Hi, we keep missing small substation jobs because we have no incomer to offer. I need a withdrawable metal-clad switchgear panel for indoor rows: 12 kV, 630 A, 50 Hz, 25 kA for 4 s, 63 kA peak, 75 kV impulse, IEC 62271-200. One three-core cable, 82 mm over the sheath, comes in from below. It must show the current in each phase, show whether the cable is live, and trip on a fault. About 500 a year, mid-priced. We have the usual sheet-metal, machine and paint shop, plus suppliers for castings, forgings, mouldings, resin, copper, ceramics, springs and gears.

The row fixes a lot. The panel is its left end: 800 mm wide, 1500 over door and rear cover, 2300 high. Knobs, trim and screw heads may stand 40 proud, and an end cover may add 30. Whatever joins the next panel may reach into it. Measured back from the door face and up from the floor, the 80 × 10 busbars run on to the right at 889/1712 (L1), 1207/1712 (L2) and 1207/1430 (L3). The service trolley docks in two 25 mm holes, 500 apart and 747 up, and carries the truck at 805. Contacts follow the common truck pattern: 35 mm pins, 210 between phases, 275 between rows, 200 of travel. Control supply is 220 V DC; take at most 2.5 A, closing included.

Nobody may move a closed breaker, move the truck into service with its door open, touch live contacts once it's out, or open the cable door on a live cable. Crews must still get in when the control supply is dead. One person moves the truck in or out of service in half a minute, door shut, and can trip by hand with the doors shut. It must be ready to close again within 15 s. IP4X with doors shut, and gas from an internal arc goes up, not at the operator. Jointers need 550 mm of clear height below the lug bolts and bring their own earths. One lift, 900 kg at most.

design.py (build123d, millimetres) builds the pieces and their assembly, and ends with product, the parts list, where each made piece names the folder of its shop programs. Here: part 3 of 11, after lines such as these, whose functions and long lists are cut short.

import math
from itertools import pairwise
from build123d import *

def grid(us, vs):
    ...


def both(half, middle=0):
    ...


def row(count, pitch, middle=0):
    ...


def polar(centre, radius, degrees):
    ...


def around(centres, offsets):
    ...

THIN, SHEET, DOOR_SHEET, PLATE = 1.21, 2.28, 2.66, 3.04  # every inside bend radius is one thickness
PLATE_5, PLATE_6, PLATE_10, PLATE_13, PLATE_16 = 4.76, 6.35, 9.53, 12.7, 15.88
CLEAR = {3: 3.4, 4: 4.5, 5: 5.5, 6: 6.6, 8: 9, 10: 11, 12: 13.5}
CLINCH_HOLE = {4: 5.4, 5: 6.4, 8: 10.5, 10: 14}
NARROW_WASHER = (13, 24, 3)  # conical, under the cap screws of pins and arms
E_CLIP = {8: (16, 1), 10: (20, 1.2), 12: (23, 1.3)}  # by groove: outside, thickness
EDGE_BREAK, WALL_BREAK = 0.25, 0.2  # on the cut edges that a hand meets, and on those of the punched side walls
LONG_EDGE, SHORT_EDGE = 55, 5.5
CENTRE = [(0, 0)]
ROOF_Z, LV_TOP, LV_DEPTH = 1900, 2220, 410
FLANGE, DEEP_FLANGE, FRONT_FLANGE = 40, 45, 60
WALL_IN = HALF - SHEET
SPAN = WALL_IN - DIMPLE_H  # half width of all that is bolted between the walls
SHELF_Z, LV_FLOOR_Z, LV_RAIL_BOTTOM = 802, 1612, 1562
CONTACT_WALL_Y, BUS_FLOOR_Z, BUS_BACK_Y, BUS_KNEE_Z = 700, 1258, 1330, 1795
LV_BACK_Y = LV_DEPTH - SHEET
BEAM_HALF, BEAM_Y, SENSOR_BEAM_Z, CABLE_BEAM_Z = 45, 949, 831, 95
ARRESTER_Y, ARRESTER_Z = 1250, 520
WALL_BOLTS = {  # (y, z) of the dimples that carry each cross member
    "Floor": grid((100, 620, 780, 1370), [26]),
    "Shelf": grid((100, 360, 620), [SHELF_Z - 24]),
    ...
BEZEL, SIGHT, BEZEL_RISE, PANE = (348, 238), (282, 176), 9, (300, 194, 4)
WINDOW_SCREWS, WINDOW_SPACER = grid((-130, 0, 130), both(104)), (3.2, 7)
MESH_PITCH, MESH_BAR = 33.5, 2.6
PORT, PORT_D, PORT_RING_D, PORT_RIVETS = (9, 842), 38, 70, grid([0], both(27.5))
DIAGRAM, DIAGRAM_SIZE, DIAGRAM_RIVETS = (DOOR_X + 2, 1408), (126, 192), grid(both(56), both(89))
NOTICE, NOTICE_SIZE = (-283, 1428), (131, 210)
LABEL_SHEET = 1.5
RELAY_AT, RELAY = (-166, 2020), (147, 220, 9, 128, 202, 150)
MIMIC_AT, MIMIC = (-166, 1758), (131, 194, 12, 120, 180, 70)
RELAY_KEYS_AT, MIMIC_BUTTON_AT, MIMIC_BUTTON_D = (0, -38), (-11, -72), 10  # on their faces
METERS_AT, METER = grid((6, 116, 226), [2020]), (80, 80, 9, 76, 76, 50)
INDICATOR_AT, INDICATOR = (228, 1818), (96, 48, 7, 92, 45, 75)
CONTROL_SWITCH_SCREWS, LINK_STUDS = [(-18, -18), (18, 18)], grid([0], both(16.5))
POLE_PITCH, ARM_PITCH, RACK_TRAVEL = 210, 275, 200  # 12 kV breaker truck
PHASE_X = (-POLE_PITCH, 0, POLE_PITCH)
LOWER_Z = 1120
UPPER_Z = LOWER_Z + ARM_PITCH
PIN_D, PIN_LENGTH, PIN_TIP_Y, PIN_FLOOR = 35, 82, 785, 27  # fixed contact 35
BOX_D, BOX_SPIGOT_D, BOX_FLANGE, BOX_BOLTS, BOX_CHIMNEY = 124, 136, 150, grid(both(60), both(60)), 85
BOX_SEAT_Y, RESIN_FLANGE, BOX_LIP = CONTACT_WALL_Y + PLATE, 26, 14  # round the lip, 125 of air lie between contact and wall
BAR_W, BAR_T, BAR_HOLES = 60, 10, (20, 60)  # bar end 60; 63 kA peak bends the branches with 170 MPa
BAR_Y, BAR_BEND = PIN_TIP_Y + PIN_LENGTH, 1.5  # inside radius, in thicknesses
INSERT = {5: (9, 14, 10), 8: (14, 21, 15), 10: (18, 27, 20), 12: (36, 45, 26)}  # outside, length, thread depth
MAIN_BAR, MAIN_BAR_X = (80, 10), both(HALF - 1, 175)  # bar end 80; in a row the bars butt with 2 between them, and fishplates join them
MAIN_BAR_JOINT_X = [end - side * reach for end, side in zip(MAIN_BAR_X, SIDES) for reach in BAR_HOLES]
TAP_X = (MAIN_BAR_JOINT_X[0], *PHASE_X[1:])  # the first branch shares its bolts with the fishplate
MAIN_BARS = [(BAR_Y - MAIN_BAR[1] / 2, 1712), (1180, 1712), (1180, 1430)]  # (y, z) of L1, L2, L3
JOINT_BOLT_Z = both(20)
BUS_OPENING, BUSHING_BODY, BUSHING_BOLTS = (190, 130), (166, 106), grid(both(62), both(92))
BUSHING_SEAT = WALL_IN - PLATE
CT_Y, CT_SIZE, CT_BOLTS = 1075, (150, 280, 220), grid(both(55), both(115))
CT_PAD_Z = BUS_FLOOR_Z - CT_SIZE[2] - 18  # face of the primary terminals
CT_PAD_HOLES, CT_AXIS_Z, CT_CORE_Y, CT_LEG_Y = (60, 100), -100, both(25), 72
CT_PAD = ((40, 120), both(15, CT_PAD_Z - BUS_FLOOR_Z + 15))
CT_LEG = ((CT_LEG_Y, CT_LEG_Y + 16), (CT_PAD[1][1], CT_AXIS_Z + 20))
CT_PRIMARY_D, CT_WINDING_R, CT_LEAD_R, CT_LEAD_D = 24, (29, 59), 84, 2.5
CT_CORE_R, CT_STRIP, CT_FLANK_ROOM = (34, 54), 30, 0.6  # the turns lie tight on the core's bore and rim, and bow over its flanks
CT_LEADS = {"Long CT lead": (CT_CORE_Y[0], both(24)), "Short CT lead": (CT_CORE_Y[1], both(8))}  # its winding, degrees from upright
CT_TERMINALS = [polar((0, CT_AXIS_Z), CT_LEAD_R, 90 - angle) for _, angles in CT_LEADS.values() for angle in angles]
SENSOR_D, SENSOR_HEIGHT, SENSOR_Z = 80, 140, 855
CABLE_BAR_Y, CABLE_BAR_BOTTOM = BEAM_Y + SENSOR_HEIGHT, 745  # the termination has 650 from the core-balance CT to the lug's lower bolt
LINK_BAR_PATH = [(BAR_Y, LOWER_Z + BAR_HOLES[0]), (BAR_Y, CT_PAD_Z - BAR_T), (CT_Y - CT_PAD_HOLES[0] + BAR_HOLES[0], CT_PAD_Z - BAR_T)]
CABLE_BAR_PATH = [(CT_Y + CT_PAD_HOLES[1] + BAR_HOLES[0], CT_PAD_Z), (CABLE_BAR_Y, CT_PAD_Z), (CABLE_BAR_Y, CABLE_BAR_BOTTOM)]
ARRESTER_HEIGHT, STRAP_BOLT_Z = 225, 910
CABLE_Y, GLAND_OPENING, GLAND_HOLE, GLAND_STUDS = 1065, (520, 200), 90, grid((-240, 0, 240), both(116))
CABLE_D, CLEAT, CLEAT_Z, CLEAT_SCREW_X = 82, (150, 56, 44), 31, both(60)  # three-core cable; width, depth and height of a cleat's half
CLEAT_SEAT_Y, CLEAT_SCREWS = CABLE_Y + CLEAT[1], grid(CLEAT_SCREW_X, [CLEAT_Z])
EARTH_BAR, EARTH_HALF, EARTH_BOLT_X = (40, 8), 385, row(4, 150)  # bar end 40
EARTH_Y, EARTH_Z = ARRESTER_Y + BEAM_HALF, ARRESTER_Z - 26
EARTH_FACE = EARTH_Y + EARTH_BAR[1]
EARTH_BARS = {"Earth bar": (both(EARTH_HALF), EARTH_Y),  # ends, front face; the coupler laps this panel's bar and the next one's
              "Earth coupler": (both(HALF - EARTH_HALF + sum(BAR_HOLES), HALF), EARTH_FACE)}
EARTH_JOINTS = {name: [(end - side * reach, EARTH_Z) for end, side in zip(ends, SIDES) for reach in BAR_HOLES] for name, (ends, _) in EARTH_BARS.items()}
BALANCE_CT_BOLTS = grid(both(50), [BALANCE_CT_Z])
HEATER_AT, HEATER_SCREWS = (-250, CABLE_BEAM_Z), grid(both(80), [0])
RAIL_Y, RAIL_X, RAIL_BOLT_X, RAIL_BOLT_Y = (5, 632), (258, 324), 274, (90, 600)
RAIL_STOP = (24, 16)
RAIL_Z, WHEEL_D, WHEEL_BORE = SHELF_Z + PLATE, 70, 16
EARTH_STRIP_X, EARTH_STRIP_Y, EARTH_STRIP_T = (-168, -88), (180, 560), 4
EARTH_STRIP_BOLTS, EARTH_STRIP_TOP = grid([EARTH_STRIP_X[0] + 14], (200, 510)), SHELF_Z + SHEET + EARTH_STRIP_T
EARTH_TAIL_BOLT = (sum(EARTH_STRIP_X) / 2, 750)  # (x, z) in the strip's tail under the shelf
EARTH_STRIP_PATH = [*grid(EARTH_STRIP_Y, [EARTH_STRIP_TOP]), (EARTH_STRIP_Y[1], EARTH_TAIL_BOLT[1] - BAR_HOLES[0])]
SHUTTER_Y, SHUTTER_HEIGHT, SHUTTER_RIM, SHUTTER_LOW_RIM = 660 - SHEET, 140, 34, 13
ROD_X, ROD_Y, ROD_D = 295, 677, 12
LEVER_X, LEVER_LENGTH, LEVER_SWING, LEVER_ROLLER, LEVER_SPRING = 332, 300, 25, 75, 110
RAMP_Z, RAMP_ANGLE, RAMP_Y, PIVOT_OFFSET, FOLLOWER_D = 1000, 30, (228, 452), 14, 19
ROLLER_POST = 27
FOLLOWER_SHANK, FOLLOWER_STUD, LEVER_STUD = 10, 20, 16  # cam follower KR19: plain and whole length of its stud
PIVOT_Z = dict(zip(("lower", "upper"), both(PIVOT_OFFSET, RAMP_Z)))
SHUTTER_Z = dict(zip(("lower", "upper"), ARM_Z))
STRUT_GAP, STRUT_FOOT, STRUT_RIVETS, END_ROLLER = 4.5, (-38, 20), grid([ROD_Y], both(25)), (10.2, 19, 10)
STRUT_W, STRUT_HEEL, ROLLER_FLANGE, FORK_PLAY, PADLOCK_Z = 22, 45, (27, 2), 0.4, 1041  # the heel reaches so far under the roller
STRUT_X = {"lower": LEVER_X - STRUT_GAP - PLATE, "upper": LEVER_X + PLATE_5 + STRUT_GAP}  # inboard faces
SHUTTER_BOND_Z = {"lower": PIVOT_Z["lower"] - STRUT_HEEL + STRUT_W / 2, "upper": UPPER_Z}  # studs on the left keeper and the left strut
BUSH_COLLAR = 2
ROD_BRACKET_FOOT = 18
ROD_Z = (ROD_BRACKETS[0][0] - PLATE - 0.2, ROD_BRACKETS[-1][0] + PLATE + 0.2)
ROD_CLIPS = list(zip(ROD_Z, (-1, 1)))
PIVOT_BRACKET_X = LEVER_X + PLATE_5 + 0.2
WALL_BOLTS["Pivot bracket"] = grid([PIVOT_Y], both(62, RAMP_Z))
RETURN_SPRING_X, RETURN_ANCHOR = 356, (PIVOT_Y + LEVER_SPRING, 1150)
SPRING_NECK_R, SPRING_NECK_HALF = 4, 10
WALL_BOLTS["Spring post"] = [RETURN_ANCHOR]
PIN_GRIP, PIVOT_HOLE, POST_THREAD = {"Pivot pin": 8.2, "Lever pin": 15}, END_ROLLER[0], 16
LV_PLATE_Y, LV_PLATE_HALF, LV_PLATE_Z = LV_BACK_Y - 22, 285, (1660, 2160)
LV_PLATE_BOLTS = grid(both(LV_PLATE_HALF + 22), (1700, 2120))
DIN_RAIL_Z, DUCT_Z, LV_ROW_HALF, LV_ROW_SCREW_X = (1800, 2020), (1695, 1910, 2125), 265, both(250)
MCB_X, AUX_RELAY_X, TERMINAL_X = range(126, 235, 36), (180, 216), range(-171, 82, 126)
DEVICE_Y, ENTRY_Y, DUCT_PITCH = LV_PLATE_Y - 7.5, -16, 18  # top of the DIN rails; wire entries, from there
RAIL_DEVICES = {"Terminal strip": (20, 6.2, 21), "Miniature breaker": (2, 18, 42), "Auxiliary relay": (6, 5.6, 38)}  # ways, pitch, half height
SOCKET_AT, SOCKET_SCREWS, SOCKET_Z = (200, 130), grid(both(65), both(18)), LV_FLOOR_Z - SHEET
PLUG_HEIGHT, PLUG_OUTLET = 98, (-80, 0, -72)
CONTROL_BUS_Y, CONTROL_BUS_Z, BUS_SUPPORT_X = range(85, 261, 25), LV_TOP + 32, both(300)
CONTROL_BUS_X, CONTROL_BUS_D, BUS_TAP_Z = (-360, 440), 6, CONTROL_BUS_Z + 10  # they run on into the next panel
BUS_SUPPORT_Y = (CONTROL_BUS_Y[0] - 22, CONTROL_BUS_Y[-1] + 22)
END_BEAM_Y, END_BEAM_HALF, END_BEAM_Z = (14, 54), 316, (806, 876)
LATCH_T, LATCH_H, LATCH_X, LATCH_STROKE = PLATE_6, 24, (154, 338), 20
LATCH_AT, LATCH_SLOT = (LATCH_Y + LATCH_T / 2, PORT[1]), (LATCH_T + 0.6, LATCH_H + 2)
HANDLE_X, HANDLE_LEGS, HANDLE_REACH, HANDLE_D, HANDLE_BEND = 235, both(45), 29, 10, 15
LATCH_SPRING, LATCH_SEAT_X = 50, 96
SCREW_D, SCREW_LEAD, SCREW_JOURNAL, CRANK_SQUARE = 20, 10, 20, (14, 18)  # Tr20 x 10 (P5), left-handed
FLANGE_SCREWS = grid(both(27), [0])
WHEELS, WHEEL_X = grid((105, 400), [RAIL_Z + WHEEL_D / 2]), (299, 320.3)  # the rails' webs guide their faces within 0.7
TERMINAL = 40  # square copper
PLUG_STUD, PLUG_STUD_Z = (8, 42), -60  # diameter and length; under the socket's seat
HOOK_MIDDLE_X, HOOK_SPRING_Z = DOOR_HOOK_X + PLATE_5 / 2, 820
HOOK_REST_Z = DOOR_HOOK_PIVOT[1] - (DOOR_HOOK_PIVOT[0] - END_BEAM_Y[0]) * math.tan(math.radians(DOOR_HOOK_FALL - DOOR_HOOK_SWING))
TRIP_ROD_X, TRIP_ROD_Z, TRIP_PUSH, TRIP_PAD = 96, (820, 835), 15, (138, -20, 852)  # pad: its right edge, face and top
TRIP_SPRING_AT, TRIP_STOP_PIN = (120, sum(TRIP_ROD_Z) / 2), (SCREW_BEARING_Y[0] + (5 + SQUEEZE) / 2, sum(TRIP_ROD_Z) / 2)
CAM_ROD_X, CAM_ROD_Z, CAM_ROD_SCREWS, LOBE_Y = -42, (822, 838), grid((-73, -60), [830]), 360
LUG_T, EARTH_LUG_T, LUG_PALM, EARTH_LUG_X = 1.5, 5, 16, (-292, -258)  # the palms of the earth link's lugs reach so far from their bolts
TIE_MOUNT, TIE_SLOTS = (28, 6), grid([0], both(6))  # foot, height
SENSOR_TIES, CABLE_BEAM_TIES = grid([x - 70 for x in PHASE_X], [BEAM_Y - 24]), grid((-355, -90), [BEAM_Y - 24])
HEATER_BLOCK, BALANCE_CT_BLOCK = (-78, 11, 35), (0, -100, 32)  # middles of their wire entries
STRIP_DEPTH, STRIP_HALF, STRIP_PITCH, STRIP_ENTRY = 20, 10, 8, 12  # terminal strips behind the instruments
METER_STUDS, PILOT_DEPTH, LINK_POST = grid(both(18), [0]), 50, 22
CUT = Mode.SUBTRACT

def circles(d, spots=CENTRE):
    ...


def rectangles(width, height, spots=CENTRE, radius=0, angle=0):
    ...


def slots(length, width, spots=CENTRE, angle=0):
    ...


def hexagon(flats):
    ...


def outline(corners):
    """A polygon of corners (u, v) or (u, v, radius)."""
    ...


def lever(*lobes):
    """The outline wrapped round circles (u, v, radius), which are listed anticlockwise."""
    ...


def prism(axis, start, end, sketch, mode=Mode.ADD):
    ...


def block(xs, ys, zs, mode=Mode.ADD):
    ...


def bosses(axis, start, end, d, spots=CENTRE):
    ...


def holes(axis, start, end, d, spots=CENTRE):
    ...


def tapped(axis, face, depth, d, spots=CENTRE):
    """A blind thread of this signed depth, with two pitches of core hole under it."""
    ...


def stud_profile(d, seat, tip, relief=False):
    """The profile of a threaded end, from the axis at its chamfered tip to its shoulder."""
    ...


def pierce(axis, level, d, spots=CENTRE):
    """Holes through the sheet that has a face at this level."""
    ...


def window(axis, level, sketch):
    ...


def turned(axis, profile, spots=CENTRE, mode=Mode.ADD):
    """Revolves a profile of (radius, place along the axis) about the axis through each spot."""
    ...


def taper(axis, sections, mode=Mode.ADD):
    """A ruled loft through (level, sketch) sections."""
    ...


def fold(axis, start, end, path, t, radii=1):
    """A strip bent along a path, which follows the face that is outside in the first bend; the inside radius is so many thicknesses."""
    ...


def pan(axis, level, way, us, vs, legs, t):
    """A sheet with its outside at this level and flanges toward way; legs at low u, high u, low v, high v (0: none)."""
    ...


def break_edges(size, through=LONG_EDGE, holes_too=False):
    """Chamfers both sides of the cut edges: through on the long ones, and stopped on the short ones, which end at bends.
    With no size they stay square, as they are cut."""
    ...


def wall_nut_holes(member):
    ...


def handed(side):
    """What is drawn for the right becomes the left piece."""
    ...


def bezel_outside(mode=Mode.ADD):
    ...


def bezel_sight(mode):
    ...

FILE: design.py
def make_bezel_hollow():
    """The room behind the bezel's face, less the lip round the sight and the screw bosses."""
    (width, height), (sight_w, sight_h), wall = BEZEL, SIGHT, 2.5
    with BuildPart(mode=Mode.PRIVATE) as part:
        taper("y", [(0, rectangles(width - 2 * wall, height - 2 * wall, radius=3.5)), (-3, rectangles(width - 6, height - 6, radius=3)),
                    (wall - BEZEL_RISE, rectangles(width - 22, height - 22, radius=1))])
        taper("y", [(wall - BEZEL_RISE, rectangles(sight_w + 6, sight_h + 6, radius=4)), (0, rectangles(sight_w + 5, sight_h + 5, radius=3.5))], CUT)
        turned("y", [(0, 0), (3, 0), (3.15, -7), (0, -7)], WINDOW_SCREWS, CUT)
        fillet(part.edges().group_by(Axis.Y)[0], 0.6)
        bosses("y", -7, 0, 2.3, WINDOW_SCREWS)
    return part.part


def make_bezel():
    with BuildPart() as part:
        bezel_outside()
        add(make_bezel_hollow(), mode=CUT)
        bezel_sight(CUT)
    return part.part


def make_pane():
    """It lies behind the door's sheet, so that an arc presses it onto the steel."""
    with BuildPart() as part:
        prism("y", 0, PANE[2], rectangles(*PANE[:2], radius=3))
    return part.part


def make_mesh():
    eye = MESH_PITCH / math.sqrt(2) - MESH_BAR
    eyes = [(i * MESH_PITCH / 2, j * MESH_PITCH / 2) for i in range(-8, 9) for j in range(-5, 6) if (i + j) % 2]
    with BuildPart() as part:
        prism("y", 0, THIN, rectangles(330, 228, radius=4))
        window("y", 0, rectangles(eye, eye, eyes, angle=45))
        pierce("y", 0, CLEAR[3], WINDOW_SCREWS)
    return part.part


def make_port_ring():
    with BuildPart() as part:
        bosses("y", -THIN, 0, PORT_RING_D)
        pierce("y", 0, PORT_D)
        pierce("y", 0, 4.1, PORT_RIVETS)
    return part.part


def make_diagram_plate(deburr=EDGE_BREAK):
    with BuildPart() as part:
        prism("y", -THIN, 0, rectangles(*DIAGRAM_SIZE, radius=5))
        pierce("y", 0, 4.1, DIAGRAM_RIVETS)
        break_edges(deburr)
    return part.part


def make_instruction_plate():
    with BuildPart() as part:
        prism("y", -0.5, 0, rectangles(*NOTICE_SIZE, radius=1))
    return part.part


def make_rating_badge():
    half = [(282, 0), (282, -11), (258, -24), (156, -24), (132, -39)]
    with BuildPart() as part:
        prism("y", -LABEL_SHEET, 0, outline(half + [(-x, z) for x, z in half[::-1]]))
    return part.part


# ---------------------------------------------------------------- Instruments; the origin lies on the door's face
def instrument_case(sizes):
    width, height, rise, cut_w, cut_h, depth = sizes
    prism("y", -rise, 0, rectangles(width, height, radius=2))
    prism("y", 0, depth, rectangles(cut_w - 0.6, cut_h - 0.6))


def rear_terminals(sizes, ways, way):
    """A strip on the back of a case, whose wires come from above (way 1) or below."""
    back = sizes[5]
    block(both(ways * STRIP_PITCH / 2 + 2), (back, back + STRIP_DEPTH), both(STRIP_HALF))
    holes("z", 0, way * STRIP_HALF, 5, grid(row(ways, STRIP_PITCH), [back + STRIP_ENTRY]))
    holes("y", back + STRIP_DEPTH - 3, back + STRIP_DEPTH, 5, grid(row(ways, STRIP_PITCH), [0]))


def pilot_terminals(ways, way):
    block(both(7.5), (PILOT_DEPTH - 30, PILOT_DEPTH), both(7.5))
    holes("z", 0, way * 7.5, 4, grid([0], row(ways, 7, PILOT_DEPTH - 12)))


def make_case_clamp(sizes):
    with BuildPart() as part:
        prism("y", DOOR_SHEET, DOOR_SHEET + 10, rectangles(sizes[3] + 8, sizes[4] + 8, radius=2))
        prism("y", 0, 20, rectangles(sizes[3] - 0.6, sizes[4] - 0.6), CUT)
    return part.part


def relay_keypad(mode=Mode.ADD):
    """A round key and six arrow keys on one mat, which lies behind the face."""
    face, arrow = -RELAY[2], outline([(0, -5.5, 1), (8, -5.5, 2), (13, 0, 2), (8, 5.5, 2), (0, 5.5, 1)])
    prism("y", face + 3, face + 4, rectangles(90, 50, [RELAY_KEYS_AT], 3), mode)
    prism("y", face - 2, face + 3, circles(13, [RELAY_KEYS_AT]), mode)
    for reach, angle in grid([9], range(0, 360, 90)) + grid([28], (0, 180)):
        prism("y", face - 2, face + 3, Pos(polar(RELAY_KEYS_AT, reach, angle)) * Rot(0, 0, angle) * arrow, mode)


def make_relay_keypad():
    with BuildPart() as part:
        relay_keypad()
    return part.part


def make_relay():
    face = -RELAY[2]
    with BuildPart() as part:
        instrument_case(RELAY)
        prism("y", face, face + 0.6, rectangles(90, 92, [(0, 42)], 1), CUT)
        prism("y", face, face + 2, rectangles(70, 38, [(0, 45)]), CUT)
        bosses("y", face, face + 1, 3, grid(range(-30, 31, 15), [3]))
        prism("y", face, face + 0.8, rectangles(RELAY[0], 14, [RELAY_KEYS_AT]), CUT)
        relay_keypad(CUT)
        rear_terminals(RELAY, 14, -1)
    return part.part


def make_relay_screen():
    with BuildPart() as part:
        prism("y", 1 - RELAY[2], 2 - RELAY[2], rectangles(70, 38, [(0, 45)]))
    return part.part


def make_mimic():
    with BuildPart() as part:
        instrument_case(MIMIC)
        prism("y", -MIMIC[2], 1 - MIMIC[2], rectangles(MIMIC[0] - 8, MIMIC[1] - 7, radius=5), CUT)
        rear_terminals(MIMIC, 10, 1)
    return part.part

def make_mimic_face():
    face = -MIMIC[2]
    with BuildPart() as part:
        prism("y", face, face + 1, rectangles(MIMIC[0] - 8, MIMIC[1] - 7, radius=5))
        for width, x in ((54, -26), (42, 31)):
            prism("y", face, face + 0.4, rectangles(width, 28, [(x, -68)], 3), CUT)
        holes("y", face, face + 1, MIMIC_BUTTON_D, [MIMIC_BUTTON_AT])
        bosses("y", face - 0.8, face, 5, [(26, 38), (0, 64), (0, 36), (0, 8), *grid((-31, -23, -15), [-29])])
    return part.part


def make_mimic_button():
    r, face = MIMIC_BUTTON_D / 2, -MIMIC[2]
    with BuildPart() as part:
        turned("y", [(0, face + 1), (r, face + 1), (r, face - 2.5, 2), (0, face - 2.5)], [MIMIC_BUTTON_AT])
    return part.part


def dial_outline():
    half = METER[0] / 2 - 5
    return outline([(-half, -half), (8, -half), (half, -8), (half, half), (-half, half)])


def make_ammeter():
    face = -METER[2]
    with BuildPart() as part:
        instrument_case(METER)
        prism("y", face, face + 3, dial_outline(), CUT)
        block((-29, 24), (face + 0.5, face + 1.5), both(0.8, -21))  # pointer, at zero
        bosses("y", face - 0.8, face, 5, [(28, -28)])
        bosses("y", METER[5], METER[5] + 12, 5, METER_STUDS)  # terminals with their nuts
        for spot in METER_STUDS:
            prism("y", METER[5] + LUG_T, METER[5] + LUG_T + 4, Pos(spot) * hexagon(8))
    return part.part


def make_ammeter_dial():
    face = 2 - METER[2]
    with BuildPart() as part:
        prism("y", face, face + 1, dial_outline())
        for angle in range(90, 181, 15):
            prism("y", face, face + 0.3, rectangles(6, 0.8, [polar((22, -21), 48, angle)], angle=angle), CUT)
    return part.part


def make_live_indicator():
    face = -INDICATOR[2]
    with BuildPart() as part:
        instrument_case(INDICATOR)
        prism("y", face, face + 0.8, rectangles(86, 38, radius=1), CUT)
        bosses("y", face - 0.5, face + 1, 4, [*grid((-10, 4, 14, 24), [2]), (35, -4)])
        rear_terminals(INDICATOR, 8, 1)
    return part.part


def make_indicator_button():
    seat = 0.8 - INDICATOR[2]
    with BuildPart() as part:
        turned("y", [(0, seat), (11, seat), (10, seat - 3), (7, seat - 3), (7, seat - 4.5), (0, seat - 4.5)], [(-29, -3)])
    return part.part


def make_lamp():
    with BuildPart() as part:  # 22 mm device
        turned("y", [(0, -14), (13, -14, 3), (13, -6), (14.5, -6), (14.5, 0), (11, 0), (11, 20), (0, 20)])
        pilot_terminals(2, 1)
    return part.part


def make_selector_body():
    with BuildPart() as part:  # 22 mm device
        turned("y", [(12, -10), (14.5, -10, 1), (14.5, 0), (11, 0), (11, 20), (0, 20), (0, 10), (4.05, 10), (4.05, -3), (12, -3)])
        pilot_terminals(3, -1)
    return part.part


def make_selector_knob():
    with BuildPart() as part:
        turned("y", [(0, -12), (11.8, -12), (11.8, -3), (4, -3), (4, 9), (0, 9)])
        prism("y", -25, -12, slots(23, 8, angle=90))
    return part.part


def make_control_switch_plate():
    with BuildPart() as part:
        prism("y", -7, 0, rectangles(48, 48, radius=3))
        prism("y", -7, -6, rectangles(43, 43, radius=2), CUT)
        bosses("y", 0, 10, 4, CONTROL_SWITCH_SCREWS)
        holes("y", -7, 0, 8.1)
    return part.part


def make_control_switch_face():
    with BuildPart() as part:
        prism("y", -7, -6, rectangles(43, 43, radius=2))
        holes("y", -7, 0, 10)
    return part.part


def make_control_switch_body():
    with BuildPart() as part:
        prism("y", DOOR_SHEET, 75, rectangles(45, 45, radius=3))
        holes("y", 0, 10, 4, CONTROL_SWITCH_SCREWS)
        holes("y", 0, 20, 8.1)
    return part.part


def make_control_switch_knob():
    with BuildPart() as part:
        turned("y", [(0, -15), (13, -15), (14, -7), (4, -7), (4, 19), (0, 19)])
        prism("y", -29, -12, lever((0, -15, 5), (0, 17, 3.5)))
    return part.part


def make_protection_link():
    with BuildPart() as part:
        prism("y", -8, 0, rectangles(18, 47, radius=3))
        bosses("y", -16, -8, 8, LINK_STUDS)
        bosses("y", -27, -16, 12, LINK_STUDS)
        prism("y", -20, -8, rectangles(14, 16, radius=2))
        bosses("y", 0, LINK_POST, 8, LINK_STUDS)  # insulated terminal posts
        holes("y", LINK_POST - 8, LINK_POST, 4, LINK_STUDS)
    return part.part


# ---------------------------------------------------------------- Fixed primary circuit
def make_insert(d):
    """A blind brass insert with a waist that keys it in the resin; its face is z = 0."""
    with BuildPart() as part:
        insert_body("z", 0, -1, d)
        tapped("z", 0, -INSERT[d][2], d)
    return part.part


def insert_body(axis, face, way, d, spots=CENTRE, mode=Mode.ADD):
    r, length = INSERT[d][0] / 2, INSERT[d][1]
    near, far = both(length / 5, length / 2)
    steps = [(0, 0), (r, 0), (r, near), (r - 1, near), (r - 1, far), (r, far), (r, length), (0, length)]
    turned(axis, [(radius, face + way * depth) for radius, depth in steps], spots, mode)


def make_contact_box():
    """The origin lies on the flange's seat; the bar leaves upward through the chimney. Sheds, and a groove round the mouth, give 240 of creepage."""
    floor = BAR_Y + BAR_T - BOX_SEAT_Y
    r, slot_y = BOX_D / 2, floor - BAR_T / 2
    with BuildPart() as part:
        turned("y", [(0, -BOX_LIP), (BOX_SPIGOT_D / 2 - 0.5, -BOX_LIP), (BOX_SPIGOT_D / 2, 0), (r + 2, RESIN_FLANGE), *sheds(r, r + 12, (55, 80, 105)),
                     (r - 2, floor + 16, 10), (30, floor + 16, 4), (28, floor + 55, 8), (0, floor + 55)])
        prism("y", 0, RESIN_FLANGE, rectangles(BOX_FLANGE, BOX_FLANGE, radius=15))
        prism("z", 0, BOX_CHIMNEY, rectangles(BAR_W + 18, BAR_T + 20, [(0, slot_y - 1)], 8))
        turned("y", [(0, -BOX_LIP), (r - 8, -BOX_LIP), (r - 12, floor, 6), (0, floor)], mode=CUT)
        turned("y", [(r - 4, -BOX_LIP), (r + 1.5, -BOX_LIP), (r + 1, 18, 2), (r - 3.5, 18, 2)], mode=CUT)
        prism("z", 0, BOX_CHIMNEY, rectangles(BAR_W + 3, BAR_T + 3, [(0, slot_y - 1.5)]), CUT)
        insert_body("y", 0, 1, 8, BOX_BOLTS, CUT)
        insert_body("y", floor, 1, 12, mode=CUT)
    return part.part


def make_fixed_contact():
    bore, well = CLEAR[12] / 2, NARROW_WASHER[1] / 2 + 0.5
    with BuildPart() as part:
        turned("z", [(bore, 0), (PIN_D / 2, 0), (PIN_D / 2, PIN_LENGTH, 4), (well, PIN_LENGTH), (well, PIN_FLOOR), (bore, PIN_FLOOR)])
    return part.part


def branch_bar_path(phase):
    (y, z), foot = MAIN_BARS[phase], (BAR_Y, UPPER_Z - BAR_HOLES[0])
    face, half = y - MAIN_BAR[1] / 2 - BAR_T, MAIN_BAR[0] / 2
    return ([foot, (BAR_Y, z + half)], [foot, (BAR_Y, 1505), (face, 1645), (face, z + half)],
            [foot, (BAR_Y, 1530), (face + BAR_T, 1530), (face + BAR_T, z - half)])[phase]


def bent_bar(path):
    fold("x", *both(BAR_W / 2), path, BAR_T, BAR_BEND)


def make_branch_bar(phase):
    (y, z), path = MAIN_BARS[phase], branch_bar_path(phase)
    with BuildPart() as part:
        if phase == 0:
            block(both(BAR_W / 2), (BAR_Y, BAR_Y + BAR_T), (path[0][1], path[1][1]))
        else:
            bent_bar(path)
        holes("y", BAR_Y, BAR_Y + BAR_T, CLEAR[12], [(0, UPPER_Z)])
        holes("y", *both(20, y), CLEAR[12], around([(TAP_X[phase] - PHASE_X[phase], z)], grid([0], JOINT_BOLT_Z)))
    return part.part


def make_main_bar(phase):
    with BuildPart() as part:  # bar end 80
        prism("x", *MAIN_BAR_X, rectangles(*MAIN_BAR[::-1], radius=2))
        holes("y", *both(MAIN_BAR[1]), CLEAR[12], grid(sorted({TAP_X[phase], *MAIN_BAR_JOINT_X}), JOINT_BOLT_Z))
        break_edges(EDGE_BREAK, through=SHORT_EDGE)
    return part.part


def make_bushing():
    """The origin lies on the flange's seat; a web in the middle carries the bar."""
    high, wide = BUSHING_BODY
    with BuildPart() as part:
        taper("x", [(x, slots(high - less, wide - less, angle=90)) for x, less in ((-110, 6), (0, 0), (80, 6))])
        prism("x", -RESIN_FLANGE, 0, rectangles(152, 212, radius=14))
        for x in (-90, -60):
            prism("x", x, x + 7, slots(high + 22, wide + 22, angle=90))
        for mouth, web in ((-110, -22), (80, -8)):
            taper("x", [(mouth, slots(high - 24, wide - 24, angle=90)), (web, slots(high - 30, wide - 30, angle=90))], CUT)
        prism("x", -22, -8, rectangles(MAIN_BAR[1] + 1, MAIN_BAR[0] + 1, radius=2), CUT)
        insert_body("x", 0, -1, 8, BUSHING_BOLTS, CUT)
    return part.part


def make_bushing_plate():
    (front, top), (rear, _), (_, low) = MAIN_BARS
    with BuildPart() as part:
        prism("x", BUSHING_SEAT, WALL_IN, outline([(front - 85, top + 115, 8), (front - 85, top - 115, 8), (rear - 85, top - 115, 8),
                                                   (rear - 85, low - 115, 8), (rear + 85, low - 115, 8), (rear + 85, top + 115, 8)]))
        window("x", WALL_IN, slots(BUSHING_BODY[0] + 4, BUSHING_BODY[1] + 4, MAIN_BARS, 90))
        pierce("x", WALL_IN, CLEAR[8], around(MAIN_BARS, BUSHING_BOLTS))
    return part.part


def make_ct_terminal():
    with BuildPart() as part:
        block(both(TERMINAL / 2), *CT_PAD)
        tapped("z", CT_PAD[1][0], 20, 12, grid([0], CT_PAD_HOLES))
    return part.part


def make_ct_leg():
    with BuildPart() as part:
        block(both(TERMINAL / 2), *CT_LEG)
        holes("y", *CT_LEG[0], CT_PRIMARY_D + 0.03, [(0, CT_AXIS_Z)])
    return part.part


def make_ct_primary():
    with BuildPart() as part:
        bosses("y", *both(CT_LEG_Y + 16), CT_PRIMARY_D)
    return part.part


def make_ct_core(room=0):
    (inner, outer), half = CT_CORE_R, CT_STRIP / 2 + room
    with BuildPart() as part:
        turned("y", [(inner, -half), (outer, -half), (outer, half), (inner, half)])
    return part.part


def make_ct_winding():
    """120 turns, for 600 / 5 A; on the rim, start and finish lie a little apart."""
    inner, outer = CT_WINDING_R
    with BuildPart() as part:
        turned("y", [(inner, -20, 4), (outer, -20, 4), (outer, 20, 4), (inner, 20, 4)])
        block(both(2), both(10), (outer - 10, outer), CUT)
        add(make_ct_core(CT_FLANK_ROOM), mode=CUT)
    return part.part


def ct_lead_path(name):
    y = CT_LEADS[name][0]
    return [(0, y, CT_WINDING_R[1]), (0, y, CT_LEAD_R), (0, CT_SIZE[1] / 2 - INSERT[5][1], CT_LEAD_R)]


def make_ct_lead(name):
    """From the winding to its terminal; the origin lies on the primary."""
    path = ct_lead_path(name)
    with BuildPart() as part:
        with BuildLine():
            FilletPolyline(*path, radius=3 * CT_LEAD_D)
        with BuildSketch(Plane(path[0])):
            Circle(CT_LEAD_D / 2)
        sweep()
    return part.part


def ct_lead_places(name):
    return [Pos(0, 0, CT_AXIS_Z) * Rot(0, angle, 0) for angle in CT_LEADS[name][1]]


def make_ct_body():
    """It hangs under the busbar floor, where its origin lies."""
    width, length, height = CT_SIZE
    with BuildPart() as part:
        prism("z", -36, 0, rectangles(width, length, radius=8))
        taper("z", [(-36, rectangles(width - 4, length - 14, radius=16)), (-height, rectangles(width - 14, length - 22, radius=16))])
        for name, (y, _) in CT_LEADS.items():
            lead = make_ct_lead(name)
            with Locations(*ct_lead_places(name)):
                add(lead, mode=CUT)
                with Locations((0, y, CT_WINDING_R[1])):
                    Cylinder(CT_LEAD_D, 3, mode=CUT)  # the soldered joint
        for ring in (make_ct_winding(), make_ct_core(CT_FLANK_ROOM)):
            with Locations(*[(0, y, CT_AXIS_Z) for y in CT_CORE_Y]):
                add(ring, mode=CUT)
        for way, (ys, zs) in grid((-1, 1), (CT_PAD, CT_LEG)):
            block(both(TERMINAL / 2), [way * y for y in ys], zs, CUT)
        holes("y", *both(CT_LEG_Y), CT_PRIMARY_D, [(0, CT_AXIS_Z)])
        insert_body("z", 0, -1, 10, CT_BOLTS, CUT)
        insert_body("y", length / 2, -1, 5, CT_TERMINALS, CUT)
    return part.part


def make_ct_link_bar():
    under = CT_PAD_Z - BAR_T
    with BuildPart() as part:
        bent_bar(LINK_BAR_PATH)
        holes("y", BAR_Y, BAR_Y + BAR_T, CLEAR[12], [(0, LOWER_Z)])
        holes("z", under, CT_PAD_Z, CLEAR[12], [(0, CT_Y - y) for y in CT_PAD_HOLES])
    return part.part


def make_cable_bar():
    with BuildPart() as part:  # bar end 60, for the cable's lug
        bent_bar(CABLE_BAR_PATH)
        holes("z", CT_PAD_Z - BAR_T, CT_PAD_Z, CLEAR[12], [(0, CT_Y + y) for y in CT_PAD_HOLES])
        holes("y", CABLE_BAR_Y, CABLE_BAR_Y + BAR_T, CLEAR[12], grid([0], [SENSOR_Z, *(CABLE_BAR_BOTTOM + a for a in BAR_HOLES)]))
        holes("y", CABLE_BAR_Y, CABLE_BAR_Y + BAR_T, CLEAR[8], [(0, STRAP_BOLT_Z)])
    return part.part


def make_arrester_strap():
    face, seat = CABLE_BAR_Y + BAR_T, ARRESTER_Z + ARRESTER_HEIGHT
    with BuildPart() as part:
        fold("x", *both(14), [(face, STRAP_BOLT_Z + 15), (face, STRAP_BOLT_Z - 17), (ARRESTER_Y - 35, seat), (ARRESTER_Y + 16, seat)], PLATE)
        pierce("y", face, CLEAR[8], [(0, STRAP_BOLT_Z)])
        pierce("z", seat, CLEAR[10], [(0, ARRESTER_Y)])
    return part.part


def sheds(core, rim, levels):
    return [corner for z in levels for corner in ((core, z - 4), (rim, z - 1.5), (rim, z + 1.5), (core, z + 4))]


def make_sensing_insulator():
    with BuildPart() as part:
        turned("z", [(0, 0), (SENSOR_D / 2, 0), (SENSOR_D / 2, 14), (28, 20), *sheds(28, 39, range(36, 125, 22)), (28, SENSOR_HEIGHT, 3), (0, SENSOR_HEIGHT)])
        holes("z", 0, 24, 12)
        holes("z", SENSOR_HEIGHT - 24, SENSOR_HEIGHT, 12)
    return part.part


def make_arrester():
    with BuildPart() as part:
        turned("z", [(0, 0), (28, 0), *sheds(28, 48, range(35, 200, 31)), (28, ARRESTER_HEIGHT, 3), (0, ARRESTER_HEIGHT)])
        bosses("z", -18, ARRESTER_HEIGHT + 18, 10)
    return part.part


def make_sensor_beam():
    with BuildPart() as part:
        pan("y", BEAM_Y, -1, both(SPAN), both(BEAM_HALF, SENSOR_BEAM_Z), [DEEP_FLANGE] * 4, PLATE)
        wall_nut_holes("Sensor beam")
        pierce("y", BEAM_Y, CLEAR[12], grid(PHASE_X, [SENSOR_Z]))
        window("z", SENSOR_BEAM_Z - BEAM_HALF, slots(10, 4, around(SENSOR_TIES, TIE_SLOTS)))
    return part.part


def make_cable_beam():
    with BuildPart() as part:
        pan("y", BEAM_Y, -1, both(SPAN), both(BEAM_HALF, CABLE_BEAM_Z), [DEEP_FLANGE] * 4, PLATE)
        wall_nut_holes("Cable beam")
        pierce("y", BEAM_Y, CLEAR[8], BALANCE_CT_BOLTS)
        pierce("y", BEAM_Y, 5, around([HEATER_AT], HEATER_SCREWS))
        window("z", CABLE_BEAM_Z + BEAM_HALF, slots(10, 4, around(CABLE_BEAM_TIES, TIE_SLOTS)))
    return part.part


def make_arrester_beam():
    with BuildPart() as part:
        pan("z", ARRESTER_Z, -1, both(SPAN), both(BEAM_HALF, ARRESTER_Y), [DEEP_FLANGE] * 4, PLATE)
        wall_nut_holes("Arrester beam")
        pierce("z", ARRESTER_Z, CLEAR[10], grid(PHASE_X, [ARRESTER_Y]))
        pierce("y", EARTH_Y, CLINCH_HOLE[8], grid([*EARTH_BOLT_X, EARTH_LUG_X[0]], [EARTH_Z]))
        pierce("y", EARTH_Y, CLINCH_HOLE[10], [(EARTH_LUG_X[1], EARTH_Z)])
        pierce("y", EARTH_Y, CLEAR[12], EARTH_JOINTS["Earth bar"])
    return part.part


def earth_bar_blank(name):  # bar end 40
    ends, y = EARTH_BARS[name]
    block(ends, (y, y + EARTH_BAR[1]), both(EARTH_BAR[0] / 2, EARTH_Z))
    holes("y", y, y + EARTH_BAR[1], CLEAR[12], EARTH_JOINTS[name])


def make_earth_bar():
    with BuildPart() as part:
        earth_bar_blank("Earth bar")
        holes("y", EARTH_Y, EARTH_FACE, CLEAR[8], grid([*EARTH_BOLT_X, EARTH_LUG_X[0]], [EARTH_Z]))
        holes("y", EARTH_Y, EARTH_FACE, CLEAR[10], [(EARTH_LUG_X[1], EARTH_Z)])
    return part.part


def make_earth_coupler():
    with BuildPart() as part:
        earth_bar_blank("Earth coupler")
        break_edges(EDGE_BREAK, through=SHORT_EDGE)
    return part.part


def make_earth_strip():
    """Its tail passes down through the shelf's lid to the earth link."""
    with BuildPart() as part:
        fold("x", *EARTH_STRIP_X, EARTH_STRIP_PATH, EARTH_STRIP_T, radii=BAR_BEND)
        holes("z", EARTH_STRIP_TOP - EARTH_STRIP_T, EARTH_STRIP_TOP, CLEAR[8], EARTH_STRIP_BOLTS)
        holes("y", EARTH_STRIP_Y[1] - EARTH_STRIP_T, EARTH_STRIP_Y[1], CLINCH_HOLE[10], [EARTH_TAIL_BOLT])
    return part.part


def two_way_block(x, y, top):
    block(both(10, x), both(8, y), (top - 16, top))
    holes("z", top - 8, top, 5, grid(row(2, STRIP_PITCH, x), [y]))


def make_core_balance_ct():
    foot = BEAM_Y - CABLE_Y
    with BuildPart() as part:
        turned("z", [(55, -28, 6), (95, -28, 6), (95, 28, 6), (55, 28, 6)])
        block(both(65), (foot, -68), both(20))
        holes("y", foot, foot + 16, 8, [(x, 0) for x, _ in BALANCE_CT_BOLTS])
        two_way_block(*BALANCE_CT_BLOCK)
    return part.part


def make_heater():
    with BuildPart() as part:
        block(both(90), (0, 4), both(35))
        prism("y", 4, 28, rectangles(3, 70, grid(range(-63, 64, 14), [0])))
        holes("y", 0, 4, CLEAR[5], HEATER_SCREWS)
        two_way_block(*HEATER_BLOCK)
    return part.part


def make_gland_plate():
    with BuildPart() as part:
        block(both(GLAND_OPENING[0] / 2 + 20), (0.2, GLAND_OPENING[1] / 2 + 30), (0, PLATE))
        pierce("z", 0, GLAND_HOLE)
        pierce("z", 0, CLEAR[6], [spot for spot in GLAND_STUDS if spot[1] > 0])
    return part.part


def make_cleat_rail():
    """It stands on the rear gland plate, under its nuts."""
    (width, depth), foot = GLAND_OPENING, SHEET + PLATE
    with BuildPart() as part:
        fold("x", *both(width / 2), [(CABLE_Y + depth / 2 + 30, foot), (CLEAT_SEAT_Y, foot), (CLEAT_SEAT_Y, CLEAT_Z + CLEAT[2] / 2)], PLATE)
        pierce("z", foot, CLEAR[6], [(x, CABLE_Y + y) for x, y in GLAND_STUDS if y > 0])
        pierce("y", CLEAT_SEAT_Y, CLEAR[12], CLEAT_SCREWS)
    return part.part


def make_cleat_half():
    width, depth, height = CLEAT
    with BuildPart() as part:
        prism("z", *both(height / 2), outline([(-width / 2, 0), (width / 2, 0), (width / 2, depth, 4), (-width / 2, depth, 4)]))
        holes("z", *both(height / 2), CABLE_D)
        holes("y", 0, depth, CLEAR[12], grid(CLEAT_SCREW_X, [0]))
    return part.part


def make_cable_grommet():
    """Its membrane is cut to the cable on site."""
    r = GLAND_HOLE / 2
    with BuildPart() as part:
        turned("z", [(r - 4, -1.5), (r + 5, -1.5), (r + 5, 0), (r, 0), (r, PLATE), (r + 5, PLATE), (r + 5, 6), (0, 6), (0, 4), (r - 4, 4)])
    return part.part


# ---------------------------------------------------------------- Rails and shutters
def make_rail(side):
    (inner, outer), top = RAIL_X, RAIL_Z + WHEEL_D + 1.5 + PLATE
    with BuildPart() as part:
        fold("y", *RAIL_Y, [(inner, SHELF_Z), (outer, SHELF_Z), (outer, top), (WHEEL_X[0] + 2, top)], PLATE)
        pierce("z", SHELF_Z, CLEAR[8], grid([RAIL_BOLT_X], RAIL_BOLT_Y))
        window("x", outer, rectangles(*LATCH_SLOT, [LATCH_AT]))
        handed(side)
    return part.part


def make_rail_stop():
    """The end beam meets it where the latch bars face their slots; the chassis passes over it."""
    with BuildPart() as part:
        prism("z", 0, PLATE_6, rectangles(*RAIL_STOP, [(0, RAIL_STOP[1] / 2)], 2))
    return part.part


def make_shutter(name):
    """Before the contact boxes its rims are cut back, which leaves 125 of air to the live contacts."""
    half, boxes = STRUT_X[name], both(POLE_PITCH + BOX_SPIGOT_D / 2 + 3)
    with BuildPart() as part:
        pan("y", SHUTTER_Y, 1, both(half), both(SHUTTER_HEIGHT / 2), [SHUTTER_RIM] * 4, SHEET)
        block(boxes, (SHUTTER_Y + SHUTTER_LOW_RIM, SHUTTER_Y + SHUTTER_RIM), both(SHUTTER_HEIGHT), CUT)
        holes("z", *both(SHUTTER_HEIGHT), ROD_D + 3, grid(both(ROD_X), [ROD_Y]))
        holes("x", *both(half), 4.1, STRUT_RIVETS)
    return part.part


def make_shutter_bush():
    """Its slit closes as the barb passes the shutter's rim."""
    bore, r, grip = ROD_D / 2 + 0.1, ROD_D / 2 + 1.5, SHEET + 0.1
    with BuildPart() as part:
        turned("z", [(bore, BUSH_COLLAR), (10, BUSH_COLLAR), (10, 0), (r, 0), (r, -grip), (r + 0.5, -grip), (r - 0.3, -8), (bore, -8)])
        block((0, 12), both(1.6), (-8, BUSH_COLLAR), CUT)
    return part.part


def make_flanged_bush(bore, outside, length, collar_d, collar):
    with BuildPart() as part:
        bosses("z", -length, 0, outside)
        bosses("z", 0, collar, collar_d)
        holes("z", -length, collar, bore)
    return part.part


def clip_groove(d, groove, start, way):
    """The groove for an E-clip that bears at start, in a pin along z."""
    end = start + way * (E_CLIP[groove][1] + 0.05)
    turned("z", [(groove / 2, start), (d, start), (d, end), (groove / 2, end)], mode=CUT)


def make_axle(d, groove, ends, clips):
    with BuildPart() as part:
        bosses("z", *ends, d)
        chamfer(part.edges().filter_by(GeomType.CIRCLE), 0.6)
        for start, way in clips:
            clip_groove(d, groove, start, way)
    return part.part


def make_guide_rod():
    return make_axle(ROD_D, 10, (ROD_Z[0] - 4, ROD_Z[1] + 4), ROD_CLIPS)


def make_clevis_pin(name):
    d, groove, grip = 10, 8, PIN_GRIP[name]
    with BuildPart() as part:
        bosses("z", -grip - 3, 0, d)
        chamfer(part.edges().sort_by(Axis.Z)[0], 0.5)
        bosses("z", 0, 2, d + 4)
        clip_groove(d, groove, -grip, -1)
    return part.part


def make_rod_bracket():
    """The origin lies on the rod, in the face that stops the shutter."""
    wall = CONTACT_WALL_Y - ROD_Y
    with BuildPart() as part:
        fold("x", *both(14), [(-13, 0), (wall, 0), (wall, ROD_BRACKET_FOOT + 13)], PLATE)
        pierce("z", 0, ROD_D + 0.2)
        pierce("y", wall, CLEAR[8], [(0, ROD_BRACKET_FOOT)])
    return part.part


def make_pivot_bracket():
    crown = PIVOT_BRACKET_X + PLATE
    with BuildPart() as part:
        fold("y", *both(20), [(SPAN, -78), (SPAN, -38), (crown, -38), (crown, 38), (SPAN, 38), (SPAN, 78)], PLATE)
        pierce("x", crown, PIVOT_HOLE, grid([0], both(PIVOT_OFFSET)))
        pierce("x", SPAN, CLINCH_HOLE[8], [(0, z - RAMP_Z) for _, z in WALL_BOLTS["Pivot bracket"]])
    return part.part


def make_shutter_lever():
    with BuildPart() as part:
        prism("x", *both(PLATE_5 / 2), lever((0, 0, 12.5), (LEVER_LENGTH, 0, 12.5)))
        pierce("x", 0, PIVOT_HOLE, grid((0, LEVER_LENGTH), [0]))
        pierce("x", 0, CLEAR[8], grid((LEVER_ROLLER, LEVER_SPRING), [0]))
    return part.part


def make_shutter_strut(name):
    """Riveted to the shutter, whose middle is z = 0. With its keeper it forms a fork, in which the lever's roller drives it both ways.
    A padlock through both struts keeps both shutters shut."""
    (toe, heel), (shin, calf), z = (ROD_Y + y for y in STRUT_FOOT), both(STRUT_W / 2, ROD_Y), SHUTTER_Z[name]
    sole, throat, bottom = PIVOT_Z[name] + END_ROLLER[1] / 2 - z, ROD_Y + END_ROLLER[1] / 2 + 0.5, PIVOT_Z[name] - STRUT_HEEL - z
    with BuildPart() as part:
        prism("x", *both(PLATE / 2), outline([(toe, sole, 3), (throat, sole, 6), (throat, bottom, 2), (heel, bottom, 2), (heel, sole + 12, 10),
                                              (calf, sole + 30, 10), (calf, 38, 5), (shin, 38, 5), (shin, sole + 35, 10), (toe, sole + 12, 3)]))
        pierce("x", 0, 4.1, STRUT_RIVETS)
        pierce("x", 0, 9, [(ROD_Y, PADLOCK_Z - z)])
        if name == "upper":
            pierce("x", 0, 6, [(ROD_Y, SHUTTER_BOND_Z[name] - z)])
    return part.part


def make_strut_keeper():
    """Welded to the strut's heel, it reaches under the flange of the roller, whose axis is z = 0."""
    (toe, heel), shin, top = (ROD_Y + y for y in STRUT_FOOT), ROD_Y - STRUT_W / 2, -ROLLER_FLANGE[0] / 2 - FORK_PLAY
    with BuildPart() as part:
        prism("x", *both(PLATE / 2), outline([(toe, top, 3), (toe, top - 11, 3), (shin, top - 11, 5), (shin, -STRUT_HEEL, 5),
                                              (heel, -STRUT_HEEL, 2), (heel, top, 2)]))
        pierce("x", 0, 6, [(ROD_Y, SHUTTER_BOND_Z["lower"] - PIVOT_Z["lower"])])
    return part.part


def make_strut_roller():
    """Its flange keeps the strut on."""
    (bore, outside, width), (flange_d, thickness) = END_ROLLER, ROLLER_FLANGE
    with BuildPart() as part:
        bosses("z", 0, width, outside)
        bosses("z", width - thickness, width, flange_d)
        holes("z", 0, width, bore)
    return part.part


def make_roller_post():
    """It stands on the lever (z = 0) and carries the cam follower out to the ramp."""
    with BuildPart() as part:
        turned("z", [*stud_profile(8, 0, -LEVER_STUD), (8, 0), (8, ROLLER_POST), (0, ROLLER_POST)])
        tapped("z", ROLLER_POST, -FOLLOWER_STUD - 1, 8)
    return part.part

def make_cam_follower():
    with BuildPart() as part:
        turned("z", [(0, -FOLLOWER_STUD), (4, -FOLLOWER_STUD), (4, 0), (6.5, 0), (6.5, 1), (FOLLOWER_D / 2, 1), (FOLLOWER_D / 2, 12), (0, 12)])
        prism("z", 8, 12, hexagon(4), CUT)
    return part.part


def make_spring_stud():
    r, length = SPRING_NECK_R, RETURN_SPRING_X - LEVER_X - PLATE_5 + SPRING_NECK_HALF
    with BuildPart() as part:
        turned("z", [*stud_profile(8, 0, -LEVER_STUD), (7, 0), (7, 4), (r, 4), (r, length), (6, length), (6, length + 2), (0, length + 2)])
    return part.part


def make_spring_post():
    r, neck = SPRING_NECK_R, both(SPRING_NECK_HALF, SPAN - RETURN_SPRING_X)
    with BuildPart() as part:
        turned("z", [(0, 0), (8, 0), (8, neck[0]), (r, neck[0]), (r, neck[1]), (6, neck[1]), (6, neck[1] + 2), (0, neck[1] + 2)])
        tapped("z", 0, POST_THREAD, 8)
    return part.part


# ---------------------------------------------------------------- LV compartment
def make_lv_plate():
    edge, crown, seat = LV_PLATE_HALF + 38, LV_PLATE_Y + SHEET, LV_BACK_Y - SHEET
    with BuildPart() as part:
        fold("z", *LV_PLATE_Z, [(-edge, seat), (-LV_PLATE_HALF, seat), (-LV_PLATE_HALF, crown), (LV_PLATE_HALF, crown),
                                (LV_PLATE_HALF, seat), (edge, seat)], SHEET)
        pierce("y", seat, CLEAR[8], LV_PLATE_BOLTS)
        pierce("y", LV_PLATE_Y, 5, grid(LV_ROW_SCREW_X, DIN_RAIL_Z + DUCT_Z))
    return part.part


def make_din_rail():
    half = [(0, 13.5), (-6.5, 13.5), (-6.5, 17.5), (-7.5, 17.5), (-7.5, 12.5), (-1, 12.5)]
    with BuildPart() as part:  # DIN rail 35 x 7.5
        prism("x", *both(LV_ROW_HALF), outline(half + [(y, -z) for y, z in half[::-1]]))
        prism("y", -1, 0, slots(15, 5.3, grid(range(LV_ROW_SCREW_X[0], LV_ROW_SCREW_X[1] + 1, 25), [0])), CUT)
    return part.part


def din_device(name, width, half):
    """A body of this half outline on a DIN foot, whose floor is y = 0, with wire entries above and below."""
    (ways, pitch, height), foot = RAIL_DEVICES[name], [(4, 16.5), (1.2, 16.5), (1.2, 17.6), (0, 17.6)]
    half = [*half, (4, height), *foot]
    prism("x", *both(width / 2), outline(half + [(y, -z) for y, z in half[::-1]]))
    for way in (-1, 1):
        holes("z", way * (height - 8), way * height, 5, grid(row(ways, pitch), [ENTRY_Y]))


def make_mcb():
    with BuildPart() as part:
        din_device("Miniature breaker", 35.8, [(-66, 22.5), (-44, 22.5), (-44, 42)])
        block(both(15), (-76, -66), (2, 9))
        holes("y", -44, -38, 7, grid(both(9), both(33)))
    return part.part


def make_auxiliary_relay():
    with BuildPart() as part:
        din_device("Auxiliary relay", 35.8, [(-60, 14), (-24, 14), (-24, 38)])
        holes("y", -24, -20, 4, grid(row(*RAIL_DEVICES["Auxiliary relay"][:2]), both(28)))
    return part.part


def make_terminal_strip():
    with BuildPart() as part:
        din_device("Terminal strip", TERMINAL_X.step - 0.2, [(-40, 13), (-26, 21)])
        holes("y", -40, -32, 4, grid(row(*RAIL_DEVICES["Terminal strip"][:2]), both(8)))
    return part.part


def make_wire_duct():
    with BuildPart() as part:
        block(both(LV_ROW_HALF), (-50, 0), both(20))
        block(both(LV_ROW_HALF), (-50, -2), both(18.5), CUT)
        prism("z", *both(20), rectangles(12, 34, grid(row(29, DUCT_PITCH), [-27])), CUT)
        prism("z", *both(20), rectangles(12, 34, grid(TERMINAL_X, [-27])), CUT)  # fingers broken out for the terminals' bundles
        pierce("y", 0, CLEAR[5], grid(LV_ROW_SCREW_X, [0]))
    return part.part


def make_duct_lid():
    with BuildPart() as part:
        block(both(LV_ROW_HALF), (-51.5, -45), both(21.5))
        block(both(LV_ROW_HALF), (-50, -45), both(20), CUT)
    return part.part


def make_control_bus():
    with BuildPart() as part:
        bosses("z", 0, CONTROL_BUS_X[1] - CONTROL_BUS_X[0], CONTROL_BUS_D)
    return part.part


def make_control_bus_support():
    (front, rear), seat = BUS_SUPPORT_Y, LV_TOP + SHEET
    with BuildPart() as part:
        block(both(10), (front - 8, rear + 8), (seat, seat + 5))
        block(both(10), (front + 10, rear - 10), (seat, BUS_TAP_Z))
        holes("x", *both(10), CONTROL_BUS_D, grid(CONTROL_BUS_Y, [CONTROL_BUS_Z]))
        bosses("z", BUS_TAP_Z, BUS_TAP_Z + LUG_T, 4, grid([0], CONTROL_BUS_Y))  # tap screws
        bosses("z", BUS_TAP_Z + LUG_T, BUS_TAP_Z + LUG_T + 3, 8, grid([0], CONTROL_BUS_Y))
        holes("z", seat, seat + 5, CLEAR[5], grid([0], BUS_SUPPORT_Y))
    return part.part


def make_control_socket():
    with BuildPart() as part:
        prism("z", -12, 0, rectangles(146, 56, radius=5))
        prism("z", -32, -12, rectangles(116, 52, radius=5))
        prism("z", -32, -16, rectangles(104, 40, radius=3), CUT)
        holes("z", -12, 0, 5, SOCKET_SCREWS)
    return part.part


def make_control_plug():
    with BuildPart() as part:
        prism("z", -32, -16, rectangles(104, 40, radius=3))
        prism("y", *both(26), outline([(-58, -32), (58, -32), (58, -70, 8), (30, -PLUG_HEIGHT, 8), (-58, -PLUG_HEIGHT, 4)]))
        bosses("x", PLUG_OUTLET[0], -58, 36, [PLUG_OUTLET[1:]])
        bosses("x", 58, 58 + PLUG_STUD[1], PLUG_STUD[0], [(0, PLUG_STUD_Z)])
    return part.part


# ---------------------------------------------------------------- Truck chassis
def trip_rod_slot():
    return rectangles(PLATE_5 + 0.6, TRIP_ROD_Z[1] - TRIP_ROD_Z[0] + 0.5, [(TRIP_ROD_X, sum(TRIP_ROD_Z) / 2)])


def make_end_beam():
    front, rear = END_BEAM_Y
    with BuildPart() as part:
        pan("y", front, 1, both(END_BEAM_HALF), END_BEAM_Z, [rear - front] * 4, PLATE)
        for x in both(END_BEAM_HALF):  # the end flanges back the latch bars against a short circuit's thrust
            block(both(3 * PLATE, x), (front, LATCH_AT[0] + LATCH_SLOT[0] / 2), both(LATCH_SLOT[1] / 2, LATCH_AT[1]), CUT)
        pierce("y", front, SCREW_JOURNAL + 1, [PORT])
        pierce("y", front, CLEAR[6], around([PORT], FLANGE_SCREWS))
        pierce("y", front, CLEAR[5], grid(both(LATCH_SEAT_X), [PORT[1]]))
        legs = around(grid(both(HANDLE_X - LATCH_STROKE / 2), [PORT[1]]), grid(HANDLE_LEGS, [0]))
        window("y", front, slots(LATCH_STROKE + 8.2, 8.2, legs))
        pierce("y", front, CLEAR[5], CAM_ROD_SCREWS)
        block(both(3, HOOK_MIDDLE_X), (front, front + 12), (HOOK_REST_Z, END_BEAM_Z[1]), CUT)
        pierce("y", front, 6, [(HOOK_MIDDLE_X, HOOK_SPRING_Z), TRIP_SPRING_AT])
        window("y", front, trip_rod_slot())
    return part.part


def make_latch_bar():
    """The origin lies between the handle's legs; the tail enters the spring."""
    (heel, tip), half = (x - HANDLE_X for x in LATCH_X), LATCH_H / 2
    with BuildPart() as part:
        prism("y", *both(LATCH_T / 2), outline([(heel, -half), (tip, -half, 3), (tip, half, 3), (heel, half), (heel, 3), (heel - 14, 3),
                                                (heel - 14, -3), (heel, -3)]))
        pierce("y", 0, CLEAR[5], grid(HANDLE_LEGS, [0]))
    return part.part


def make_latch_handle():
    left, right = HANDLE_LEGS
    with BuildPart() as part:
        with BuildLine():
            FilletPolyline((left, 0), (left, -HANDLE_REACH), (right, -HANDLE_REACH), (right, 0), radius=HANDLE_BEND)
        with BuildSketch(Plane.XZ):
            with Locations((left, 0)):
                Circle(HANDLE_D / 2)
        sweep()
        tapped("y", 0, -9, 5, grid(HANDLE_LEGS, [0]))
    return part.part
